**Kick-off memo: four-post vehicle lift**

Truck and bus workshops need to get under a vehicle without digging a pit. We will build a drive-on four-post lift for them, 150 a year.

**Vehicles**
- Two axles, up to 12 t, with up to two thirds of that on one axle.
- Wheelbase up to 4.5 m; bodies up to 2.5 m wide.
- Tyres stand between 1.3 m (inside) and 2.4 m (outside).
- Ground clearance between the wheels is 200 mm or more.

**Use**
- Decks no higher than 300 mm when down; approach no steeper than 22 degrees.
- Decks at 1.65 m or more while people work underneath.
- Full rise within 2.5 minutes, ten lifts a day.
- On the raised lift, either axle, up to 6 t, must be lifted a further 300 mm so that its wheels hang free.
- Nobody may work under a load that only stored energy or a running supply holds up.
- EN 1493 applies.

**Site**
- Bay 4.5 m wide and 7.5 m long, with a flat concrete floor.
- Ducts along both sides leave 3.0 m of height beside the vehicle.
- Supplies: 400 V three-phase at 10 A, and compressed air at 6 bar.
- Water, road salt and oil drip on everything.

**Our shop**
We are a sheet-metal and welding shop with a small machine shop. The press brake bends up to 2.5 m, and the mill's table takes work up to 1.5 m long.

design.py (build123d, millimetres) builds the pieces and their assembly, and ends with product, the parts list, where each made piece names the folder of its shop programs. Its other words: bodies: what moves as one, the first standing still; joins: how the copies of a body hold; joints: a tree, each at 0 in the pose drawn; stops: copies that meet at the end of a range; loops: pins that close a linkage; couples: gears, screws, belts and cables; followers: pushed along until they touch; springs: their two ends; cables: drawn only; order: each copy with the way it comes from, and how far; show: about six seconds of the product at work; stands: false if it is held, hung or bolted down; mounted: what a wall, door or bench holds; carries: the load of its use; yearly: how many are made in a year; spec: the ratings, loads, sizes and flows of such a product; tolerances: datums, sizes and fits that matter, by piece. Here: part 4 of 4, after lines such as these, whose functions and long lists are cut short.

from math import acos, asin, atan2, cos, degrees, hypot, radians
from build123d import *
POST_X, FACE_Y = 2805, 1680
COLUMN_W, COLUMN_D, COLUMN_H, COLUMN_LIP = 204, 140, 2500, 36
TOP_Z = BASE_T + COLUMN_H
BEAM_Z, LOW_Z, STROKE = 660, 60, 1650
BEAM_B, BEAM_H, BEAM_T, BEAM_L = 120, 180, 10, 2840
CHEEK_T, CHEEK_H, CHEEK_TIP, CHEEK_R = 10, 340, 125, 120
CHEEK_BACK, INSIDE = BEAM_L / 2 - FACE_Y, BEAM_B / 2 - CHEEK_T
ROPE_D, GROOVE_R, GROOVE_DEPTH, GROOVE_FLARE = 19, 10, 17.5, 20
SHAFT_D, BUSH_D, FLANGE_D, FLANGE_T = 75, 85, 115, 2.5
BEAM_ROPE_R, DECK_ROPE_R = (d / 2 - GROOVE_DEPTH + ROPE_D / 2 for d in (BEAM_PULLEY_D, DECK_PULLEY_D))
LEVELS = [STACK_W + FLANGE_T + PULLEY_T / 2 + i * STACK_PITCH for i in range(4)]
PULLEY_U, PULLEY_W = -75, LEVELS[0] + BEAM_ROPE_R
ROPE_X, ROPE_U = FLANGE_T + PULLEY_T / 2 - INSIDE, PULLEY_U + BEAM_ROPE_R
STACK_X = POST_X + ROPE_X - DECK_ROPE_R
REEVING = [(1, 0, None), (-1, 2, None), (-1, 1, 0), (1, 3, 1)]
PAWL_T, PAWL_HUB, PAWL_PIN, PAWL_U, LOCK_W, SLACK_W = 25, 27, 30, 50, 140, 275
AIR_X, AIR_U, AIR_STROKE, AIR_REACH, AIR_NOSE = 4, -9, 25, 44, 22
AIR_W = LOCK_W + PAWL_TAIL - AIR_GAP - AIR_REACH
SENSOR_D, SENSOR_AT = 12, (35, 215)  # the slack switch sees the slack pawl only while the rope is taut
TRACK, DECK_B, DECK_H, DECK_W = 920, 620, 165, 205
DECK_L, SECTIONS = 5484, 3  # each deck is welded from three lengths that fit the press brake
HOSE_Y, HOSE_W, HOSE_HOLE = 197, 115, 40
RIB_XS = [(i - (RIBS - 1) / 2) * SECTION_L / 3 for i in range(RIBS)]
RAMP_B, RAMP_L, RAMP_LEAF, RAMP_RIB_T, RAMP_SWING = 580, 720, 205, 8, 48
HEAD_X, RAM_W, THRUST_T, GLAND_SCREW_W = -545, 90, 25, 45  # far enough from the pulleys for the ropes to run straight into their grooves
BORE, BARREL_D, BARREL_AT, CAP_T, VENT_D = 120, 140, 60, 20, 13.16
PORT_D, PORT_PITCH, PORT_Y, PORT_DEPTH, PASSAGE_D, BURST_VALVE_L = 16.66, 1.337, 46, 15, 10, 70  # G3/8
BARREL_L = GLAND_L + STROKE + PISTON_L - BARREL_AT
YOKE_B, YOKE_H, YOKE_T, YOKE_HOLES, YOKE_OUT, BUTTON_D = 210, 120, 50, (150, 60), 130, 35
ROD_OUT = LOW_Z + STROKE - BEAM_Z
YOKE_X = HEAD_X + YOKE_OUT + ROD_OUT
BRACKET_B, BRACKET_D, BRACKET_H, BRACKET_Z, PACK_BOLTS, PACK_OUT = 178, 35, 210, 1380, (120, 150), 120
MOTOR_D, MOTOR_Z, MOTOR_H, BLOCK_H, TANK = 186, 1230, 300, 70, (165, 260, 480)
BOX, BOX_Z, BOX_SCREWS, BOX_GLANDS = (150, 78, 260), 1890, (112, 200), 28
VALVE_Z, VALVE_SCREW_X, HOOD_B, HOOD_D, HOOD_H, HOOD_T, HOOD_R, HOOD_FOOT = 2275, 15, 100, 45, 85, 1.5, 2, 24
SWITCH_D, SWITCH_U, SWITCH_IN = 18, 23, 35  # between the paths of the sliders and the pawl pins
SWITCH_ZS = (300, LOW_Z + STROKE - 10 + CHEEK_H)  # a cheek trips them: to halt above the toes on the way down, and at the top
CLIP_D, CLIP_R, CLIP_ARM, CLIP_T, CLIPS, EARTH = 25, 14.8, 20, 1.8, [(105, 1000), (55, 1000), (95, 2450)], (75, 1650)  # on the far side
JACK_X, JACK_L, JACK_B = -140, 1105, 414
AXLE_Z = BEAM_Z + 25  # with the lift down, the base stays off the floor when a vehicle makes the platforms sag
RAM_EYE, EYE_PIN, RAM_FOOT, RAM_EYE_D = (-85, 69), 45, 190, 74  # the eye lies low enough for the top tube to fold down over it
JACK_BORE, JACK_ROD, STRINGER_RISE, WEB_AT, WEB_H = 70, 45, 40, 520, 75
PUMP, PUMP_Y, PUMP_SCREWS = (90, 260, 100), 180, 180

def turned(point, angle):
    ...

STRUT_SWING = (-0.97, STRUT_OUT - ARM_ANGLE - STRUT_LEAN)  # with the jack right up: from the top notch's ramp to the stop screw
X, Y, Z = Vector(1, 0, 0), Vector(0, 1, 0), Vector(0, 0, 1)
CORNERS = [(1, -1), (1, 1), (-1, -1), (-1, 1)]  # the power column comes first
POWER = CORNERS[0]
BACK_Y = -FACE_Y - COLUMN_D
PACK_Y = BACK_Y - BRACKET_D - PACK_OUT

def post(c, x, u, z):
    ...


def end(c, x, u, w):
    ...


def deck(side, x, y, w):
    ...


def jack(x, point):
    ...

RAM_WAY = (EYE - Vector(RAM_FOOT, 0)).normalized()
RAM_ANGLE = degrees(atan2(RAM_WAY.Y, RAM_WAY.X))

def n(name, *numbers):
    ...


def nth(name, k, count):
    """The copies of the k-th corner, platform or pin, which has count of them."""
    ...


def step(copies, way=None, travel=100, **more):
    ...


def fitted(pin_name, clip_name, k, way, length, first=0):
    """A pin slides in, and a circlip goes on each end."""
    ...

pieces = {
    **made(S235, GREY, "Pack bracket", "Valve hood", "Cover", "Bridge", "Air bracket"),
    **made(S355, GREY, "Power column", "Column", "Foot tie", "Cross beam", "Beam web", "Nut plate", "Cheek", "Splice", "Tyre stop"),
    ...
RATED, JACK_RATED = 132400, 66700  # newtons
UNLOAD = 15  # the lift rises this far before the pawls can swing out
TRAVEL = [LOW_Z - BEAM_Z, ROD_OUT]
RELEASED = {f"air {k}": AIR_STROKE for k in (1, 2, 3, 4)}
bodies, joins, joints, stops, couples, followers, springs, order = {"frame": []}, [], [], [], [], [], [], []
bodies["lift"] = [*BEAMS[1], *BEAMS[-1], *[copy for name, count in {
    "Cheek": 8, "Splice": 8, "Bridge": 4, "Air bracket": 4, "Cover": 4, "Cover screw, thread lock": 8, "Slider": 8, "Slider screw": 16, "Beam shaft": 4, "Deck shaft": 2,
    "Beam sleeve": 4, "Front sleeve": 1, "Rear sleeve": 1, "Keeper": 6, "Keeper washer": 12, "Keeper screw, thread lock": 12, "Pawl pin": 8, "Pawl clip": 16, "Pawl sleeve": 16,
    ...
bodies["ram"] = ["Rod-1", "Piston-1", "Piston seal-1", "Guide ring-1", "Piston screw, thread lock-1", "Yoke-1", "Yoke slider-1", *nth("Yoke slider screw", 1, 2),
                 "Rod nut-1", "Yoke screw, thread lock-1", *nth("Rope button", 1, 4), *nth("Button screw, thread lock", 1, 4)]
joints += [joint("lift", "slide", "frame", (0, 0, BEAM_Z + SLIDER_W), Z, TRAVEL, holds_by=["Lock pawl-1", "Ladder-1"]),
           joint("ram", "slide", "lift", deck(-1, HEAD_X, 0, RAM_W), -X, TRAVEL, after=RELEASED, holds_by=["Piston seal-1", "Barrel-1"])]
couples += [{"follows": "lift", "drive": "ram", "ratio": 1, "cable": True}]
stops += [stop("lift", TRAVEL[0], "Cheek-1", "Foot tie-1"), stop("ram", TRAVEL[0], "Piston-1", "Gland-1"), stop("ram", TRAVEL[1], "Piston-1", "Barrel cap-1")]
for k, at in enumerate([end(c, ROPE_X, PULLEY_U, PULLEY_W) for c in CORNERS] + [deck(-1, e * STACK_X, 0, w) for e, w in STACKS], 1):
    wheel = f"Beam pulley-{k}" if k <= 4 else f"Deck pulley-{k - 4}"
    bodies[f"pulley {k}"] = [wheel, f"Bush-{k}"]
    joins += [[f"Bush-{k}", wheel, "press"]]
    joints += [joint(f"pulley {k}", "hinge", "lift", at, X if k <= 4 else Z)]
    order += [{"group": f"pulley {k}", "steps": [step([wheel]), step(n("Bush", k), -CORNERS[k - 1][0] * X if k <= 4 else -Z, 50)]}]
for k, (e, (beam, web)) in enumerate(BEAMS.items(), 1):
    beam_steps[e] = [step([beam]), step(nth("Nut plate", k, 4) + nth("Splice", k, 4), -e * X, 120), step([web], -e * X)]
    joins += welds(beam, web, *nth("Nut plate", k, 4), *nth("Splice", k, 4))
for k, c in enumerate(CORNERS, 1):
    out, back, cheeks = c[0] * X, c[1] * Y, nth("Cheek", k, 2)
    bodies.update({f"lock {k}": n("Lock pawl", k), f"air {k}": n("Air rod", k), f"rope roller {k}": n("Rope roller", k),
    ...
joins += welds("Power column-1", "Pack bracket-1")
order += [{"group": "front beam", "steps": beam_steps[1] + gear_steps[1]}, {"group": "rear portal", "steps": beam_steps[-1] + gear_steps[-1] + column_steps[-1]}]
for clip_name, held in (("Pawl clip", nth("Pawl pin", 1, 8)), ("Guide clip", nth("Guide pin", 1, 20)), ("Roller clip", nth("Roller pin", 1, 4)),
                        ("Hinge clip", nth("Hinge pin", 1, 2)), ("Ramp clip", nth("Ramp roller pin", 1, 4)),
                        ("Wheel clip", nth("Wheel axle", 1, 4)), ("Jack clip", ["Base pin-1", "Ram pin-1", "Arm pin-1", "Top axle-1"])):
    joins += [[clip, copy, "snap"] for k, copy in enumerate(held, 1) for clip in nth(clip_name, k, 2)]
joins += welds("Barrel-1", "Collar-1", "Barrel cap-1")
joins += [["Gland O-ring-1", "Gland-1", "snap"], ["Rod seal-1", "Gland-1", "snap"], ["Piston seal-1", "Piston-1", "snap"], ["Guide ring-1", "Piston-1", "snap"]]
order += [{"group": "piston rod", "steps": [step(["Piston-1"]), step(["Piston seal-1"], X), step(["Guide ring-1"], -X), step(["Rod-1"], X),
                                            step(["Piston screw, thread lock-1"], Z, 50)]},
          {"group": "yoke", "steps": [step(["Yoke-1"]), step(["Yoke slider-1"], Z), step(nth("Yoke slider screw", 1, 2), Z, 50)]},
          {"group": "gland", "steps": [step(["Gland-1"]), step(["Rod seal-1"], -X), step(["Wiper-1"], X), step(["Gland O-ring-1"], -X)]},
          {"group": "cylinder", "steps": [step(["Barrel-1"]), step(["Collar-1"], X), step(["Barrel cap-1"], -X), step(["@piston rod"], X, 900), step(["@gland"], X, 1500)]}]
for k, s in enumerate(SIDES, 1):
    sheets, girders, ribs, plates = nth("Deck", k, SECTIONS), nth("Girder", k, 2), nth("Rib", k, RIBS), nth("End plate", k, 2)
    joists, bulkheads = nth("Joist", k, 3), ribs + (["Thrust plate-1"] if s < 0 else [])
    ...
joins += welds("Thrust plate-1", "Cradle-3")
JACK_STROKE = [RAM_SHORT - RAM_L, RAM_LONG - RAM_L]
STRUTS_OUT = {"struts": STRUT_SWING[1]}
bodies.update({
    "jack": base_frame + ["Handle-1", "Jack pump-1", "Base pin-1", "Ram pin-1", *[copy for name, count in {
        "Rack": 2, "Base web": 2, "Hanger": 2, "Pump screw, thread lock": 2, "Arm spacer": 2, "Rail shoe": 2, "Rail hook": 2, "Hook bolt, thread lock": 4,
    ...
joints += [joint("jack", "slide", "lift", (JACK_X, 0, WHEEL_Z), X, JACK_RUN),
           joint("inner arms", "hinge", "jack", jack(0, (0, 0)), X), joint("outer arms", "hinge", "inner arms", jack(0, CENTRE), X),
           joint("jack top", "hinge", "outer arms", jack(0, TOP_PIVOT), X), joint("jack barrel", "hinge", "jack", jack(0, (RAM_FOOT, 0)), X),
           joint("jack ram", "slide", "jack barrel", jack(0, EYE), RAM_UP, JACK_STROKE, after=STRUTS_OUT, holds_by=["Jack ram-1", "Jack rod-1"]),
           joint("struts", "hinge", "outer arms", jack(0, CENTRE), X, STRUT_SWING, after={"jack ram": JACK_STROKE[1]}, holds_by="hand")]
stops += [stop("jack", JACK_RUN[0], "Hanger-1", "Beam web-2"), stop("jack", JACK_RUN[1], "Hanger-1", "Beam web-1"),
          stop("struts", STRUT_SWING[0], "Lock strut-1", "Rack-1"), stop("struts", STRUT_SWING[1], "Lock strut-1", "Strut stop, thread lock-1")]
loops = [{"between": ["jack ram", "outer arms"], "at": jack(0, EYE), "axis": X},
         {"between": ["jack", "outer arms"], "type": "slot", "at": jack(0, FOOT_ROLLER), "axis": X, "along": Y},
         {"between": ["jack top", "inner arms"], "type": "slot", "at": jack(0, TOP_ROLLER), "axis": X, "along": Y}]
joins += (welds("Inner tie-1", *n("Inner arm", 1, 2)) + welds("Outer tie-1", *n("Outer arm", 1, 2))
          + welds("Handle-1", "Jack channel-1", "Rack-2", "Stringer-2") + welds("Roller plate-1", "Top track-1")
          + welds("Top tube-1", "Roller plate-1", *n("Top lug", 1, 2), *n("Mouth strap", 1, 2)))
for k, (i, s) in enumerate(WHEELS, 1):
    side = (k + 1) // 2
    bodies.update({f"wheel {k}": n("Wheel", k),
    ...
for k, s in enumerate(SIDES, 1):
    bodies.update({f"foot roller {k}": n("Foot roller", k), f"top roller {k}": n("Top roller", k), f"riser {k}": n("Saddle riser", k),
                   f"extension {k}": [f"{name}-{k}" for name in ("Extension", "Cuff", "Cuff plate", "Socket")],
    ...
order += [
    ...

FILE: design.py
    step(n("Tyre stop", 1, 2), Z), step(nth("Stop bolt, thread lock", 1, 4), Z, 40), step(["@ramp 1"], -X, 300), step(["@ramp 2"], -X, 300),
    *fitted("Hinge pin", "Hinge clip", 1, Y, RAMP_B), *fitted("Hinge pin", "Hinge clip", 2, Y, RAMP_B), step(["@jack"], Z, 400),
    step(n("Rail hook", 1, 2), -Z), step(n("Hook bolt, thread lock", 1, 2), Y, 50), step(n("Hook bolt, thread lock", 3, 4), -Y, 50)]

def rope(c, side, level, rear_level):
    """From the yoke round the platform's pulleys, along a cross beam and under its pulley, up to the column's top."""
    front = LEVELS[level]
    path = [["ram", deck(-1, YOKE_X, side * YOKE_HOLES[0] / 2, RAM_W + (1 if level > 1 else -1) * YOKE_HOLES[1] / 2), X],
            ["lift", deck(-1, STACK_X, side * DECK_ROPE_R, front), X], ["lift", deck(-1, STACK_X + DECK_ROPE_R, 0, front), -side * Y]]
    if rear_level is not None:
        rear = LEVELS[rear_level]
        path += [["lift", deck(-1, STACK_X, -side * DECK_ROPE_R, front), -X], ["lift", deck(-1, -STACK_X, -side * DECK_ROPE_R, rear), -X],
                 ["lift", deck(-1, -STACK_X - DECK_ROPE_R, 0, rear), side * Y]]
    path += [["lift", end(c, ROPE_X, PULLEY_U, LEVELS[0]), c[1] * Y], ["lift", end(c, ROPE_X, ROPE_U, PULLEY_W), Z], ["frame", post(c, ROPE_X, ROPE_U, TOP_Z - 200), Z]]
    return {"d": ROPE_D, "finish": "steel", "through": path}


def line(d, finish, *through):
    return {"d": d, "finish": finish, "through": through}


def far_side(u, z, way=-Z, out=0):
    """A point of a line on the far side of the power column, as far off it as the middle of a clip."""
    return ["frame", post(POWER, -COLUMN_W / 2 - CLIP_R - out, u, z), way]


def gland(i, way):
    return ["frame", Vector(POST_X + i * BOX_GLANDS, BACK_Y - 30, BOX_Z) + way * (BOX[2] / 2 + 18), way]


def valve_port(z):
    """A point in line with the air valve's ports: its tubes run straight through the hood's open ends, clear of the cut edges."""
    return ["frame", (POST_X - 25, BACK_Y - 16, VALVE_Z + z), -Z]


def duct(x, side, seat, way=-X):
    """A point of a line in the platform's row of grommets; seat is its place in the bundle."""
    return ["lift", deck(-1, x, side * HOSE_Y + seat[0], HOSE_W + seat[1]), way]


def trailing(side, seat, x):
    """A loop that hangs from a clip on the column, passes under the girder and the ropes, and rises to the grommets."""
    u, z = CLIPS[side > 0]
    return [far_side(u + seat[1], z, out=seat[0]), ["lift", deck(-1, x + 50, -DECK_B / 2 - 60, 10), Y],
            ["lift", deck(-1, x, side * HOSE_Y - 40, 10), Y], ["lift", deck(-1, x - 50, side * HOSE_Y, 35), Z - X], duct(TEE_X, side, seat)]


def branch(c, seat, x):
    """From a tee in the platform down into a cradle, through a beam's window under the running rope, and along the beam to a corner."""
    e, y, w = c[0], 118, 36
    return [duct(TEE_X, 1, seat, e * X), duct(e * (TEE_X + 100), 1, seat, e * X), ["lift", deck(-1, e * STACK_X, HOSE_Y, w + seat[0]), e * X],
            ["lift", deck(-1, e * (POST_X - BEAM_B / 2), y, w + seat[0]), e * X - Y],
            ["lift", deck(-1, e * (POST_X + x), y + c[1] * 60, w), c[1] * Y], ["lift", end(c, x, CHEEK_BACK, w), c[1] * Y]]


def limit_lead(z):
    return ["frame", post(POWER, SWITCH_IN - 60 - COLUMN_W / 2, SWITCH_U, z), X]


TEE_X, CAP_X, BLOCK = 2200, HEAD_X - BARREL_AT - BARREL_L - CAP_T, Vector(POST_X - 70, PACK_Y, MOTOR_Z - 25)
OIL, AIR, WIRE = (0, -4.4), (-3, 7.5), (5.5, 5.5)  # seats in the bundle
SUPPLY_U, SUPPLY_Z = CLIPS[2]
# Hoses and tubes are drawn without their end fittings and tees
cables = [*[rope(c, *way) for c, way in zip(CORNERS, REEVING)],
          # Oil: pump to the rod side (5/16 inch hose), the blind end's breather to the tank, and the jack's pump to its ram
          line(15, "black rubber", ["frame", BLOCK + Y * 45, -X], *trailing(1, OIL, 2440), duct(RIB_XS[3] - 20, 1, OIL),
               ["lift", deck(-1, HEAD_X + BURST_VALVE_L - 15, PORT_Y + 13, RAM_W), -Y]),
          line(8, "black plastic", ["frame", BLOCK + Y * 15, -X], *trailing(-1, AIR, 2350), duct(CAP_X - 25, -1, AIR),
               ["lift", deck(-1, CAP_X - 25, -40, RAM_W), Y], ["lift", deck(-1, CAP_X, 0, RAM_W), X]),
          line(13, "black rubber", ["jack", (JACK_X, PUMP_Y - PUMP[1] / 2, AXLE_Z), -Y],
               ["jack barrel", jack(0, Vector(RAM_FOOT, 0) + turned((50, -JACK_BORE / 2 - 9), RAM_ANGLE)), (0, -RAM_WAY.Y, RAM_WAY.X)]),
          # Air: the shop's line to the valve, and the valve to the four locks
          line(8, "blue plastic", far_side(SUPPLY_U + 7, TOP_Z - 10), far_side(SUPPLY_U + 7, SUPPLY_Z - 10), far_side(COLUMN_D + 5, VALVE_Z + 105, X - Y - Z),
               valve_port(HOOD_H / 2), valve_port(13)),
          line(8, "blue plastic", valve_port(-13), valve_port(-HOOD_H / 2), far_side(COLUMN_D + 5, VALVE_Z - 115, Y - X - Z), far_side(100, SWITCH_ZS[1]),
               *trailing(1, AIR, 2465)),
          *[line(8, "blue plastic", *branch(c, AIR, 20), ["lift", end(c, AIR_X, AIR_U - 13, AIR_W - 77), c[1] * Y]) for c in CORNERS],
          # Current: mains and motor with three phases and earth, and the column's own earth
          line(13, "grey rubber", gland(-1, Z), far_side(COLUMN_D + 30, BOX_Z + 230, Z), far_side(SUPPLY_U - 4, SUPPLY_Z - 60, Z), far_side(SUPPLY_U - 4, TOP_Z - 10, Z)),
          line(13, "grey rubber", gland(1, -Z), ["frame", (POST_X - MOTOR_D / 2 - 10, PACK_Y, MOTOR_Z + MOTOR_H + 10), -Y - Z],
               ["frame", (POST_X - 52, PACK_Y - 125, MOTOR_Z + 170), X]),
          line(4, "#9ab82a plastic", gland(-2, -Z), far_side(COLUMN_D + 10, EARTH[1] + 60, Y), far_side(EARTH[0], EARTH[1] + 10, out=2 - CLIP_R)),
          # 24 V: two cores to each valve, three to each switch; a slack rope at any corner shuts the lowering valve
          line(6, "grey rubber", gland(2, -Z), far_side(COLUMN_D + 20, BRACKET_Z + 200), far_side(COLUMN_D + 20, MOTOR_Z + 40),
               ["frame", (POST_X - 60, PACK_Y - 110, MOTOR_Z - 25), X]),
          line(5, "grey rubber", gland(1, Z), ["frame", (POST_X + BOX_GLANDS, BACK_Y - 24, VALVE_Z - 13), Z]),
          line(5, "grey rubber", gland(0, Z), far_side(COLUMN_D + 15, SWITCH_ZS[1] + 50, Y - X), limit_lead(SWITCH_ZS[1])),
          line(5, "grey rubber", gland(-1, -Z), far_side(COLUMN_D + 15, EARTH[1] - 30), far_side(CLIPS[0][0] - 5, CLIPS[0][1]), limit_lead(SWITCH_ZS[0])),
          line(6, "grey rubber", gland(0, -Z), far_side(COLUMN_D + 15, EARTH[1] - 60), *trailing(1, WIRE, 2480)),

          *[line(5, "grey rubber", *branch(c, WIRE, 38), ["lift", end(c, 38, PULLEY_U, 260), c[1] * Y + Z], ["lift", end(c, 42, 5, CHEEK_H - 10), c[1] * Y + Z],
                 ["lift", end(c, INSIDE + 5, 20, CHEEK_H + 8), c[0] * X], ["lift", end(c, 80, SENSOR_AT[0], SLACK_W), -Z], ["lift", end(c, BEAM_B / 2, *SENSOR_AT), -c[0] * X]) for c in CORNERS]]

product = {
    "name": "Four-post vehicle lift",
    "yearly": 150,
    "pieces": pieces, "bodies": bodies, "joins": joins, "joints": joints, "stops": stops, "loops": loops, "couples": couples,
    "followers": followers, "springs": springs, "cables": cables, "order": order,
    "stands": False, "mounted": nth("Base plate", 1, 4),  # by floor anchors that are set on site
    "tolerances": {name: {"features": [{"at": [BUSH_D / 2, 0, 0], "size": "H7"}]} for name in ("Beam pulley", "Deck pulley")},
    "carries": [{"on": nth("Deck", 1, 2 * SECTIONS), "newtons": RATED}],
    "spec": {"volts": 400, "watts": 3000,
             "work": [{"drive": "ram", "by": "fluid", "out": "lift", "travel": STROKE, "newtons": RATED, "rated": 211000}],
             "loads": [{"in": "Barrel-1", "bar": 210}, *[{"on": copy, "newtons": JACK_RATED / 2, "way": -Z} for copy in n("Saddle pad", 1, 2)]]},
    "show": [{"move": {"ram": UNLOAD, "jack ram": JACK_STROKE[1], "struts": STRUT_SWING[0]}, "seconds": 0.4},
             {"move": {**RELEASED, **STRUTS_OUT}, "seconds": 0.6},
             {"move": {"ram": ROD_OUT}, "seconds": 1.6}, {"move": {"jack ram": JACK_STROKE[0]}, "seconds": 0.7}, {"move": {"jack": 1500}, "seconds": 0.8},
             {"move": {"ram": TRAVEL[0]}, "seconds": 2.2}],
}
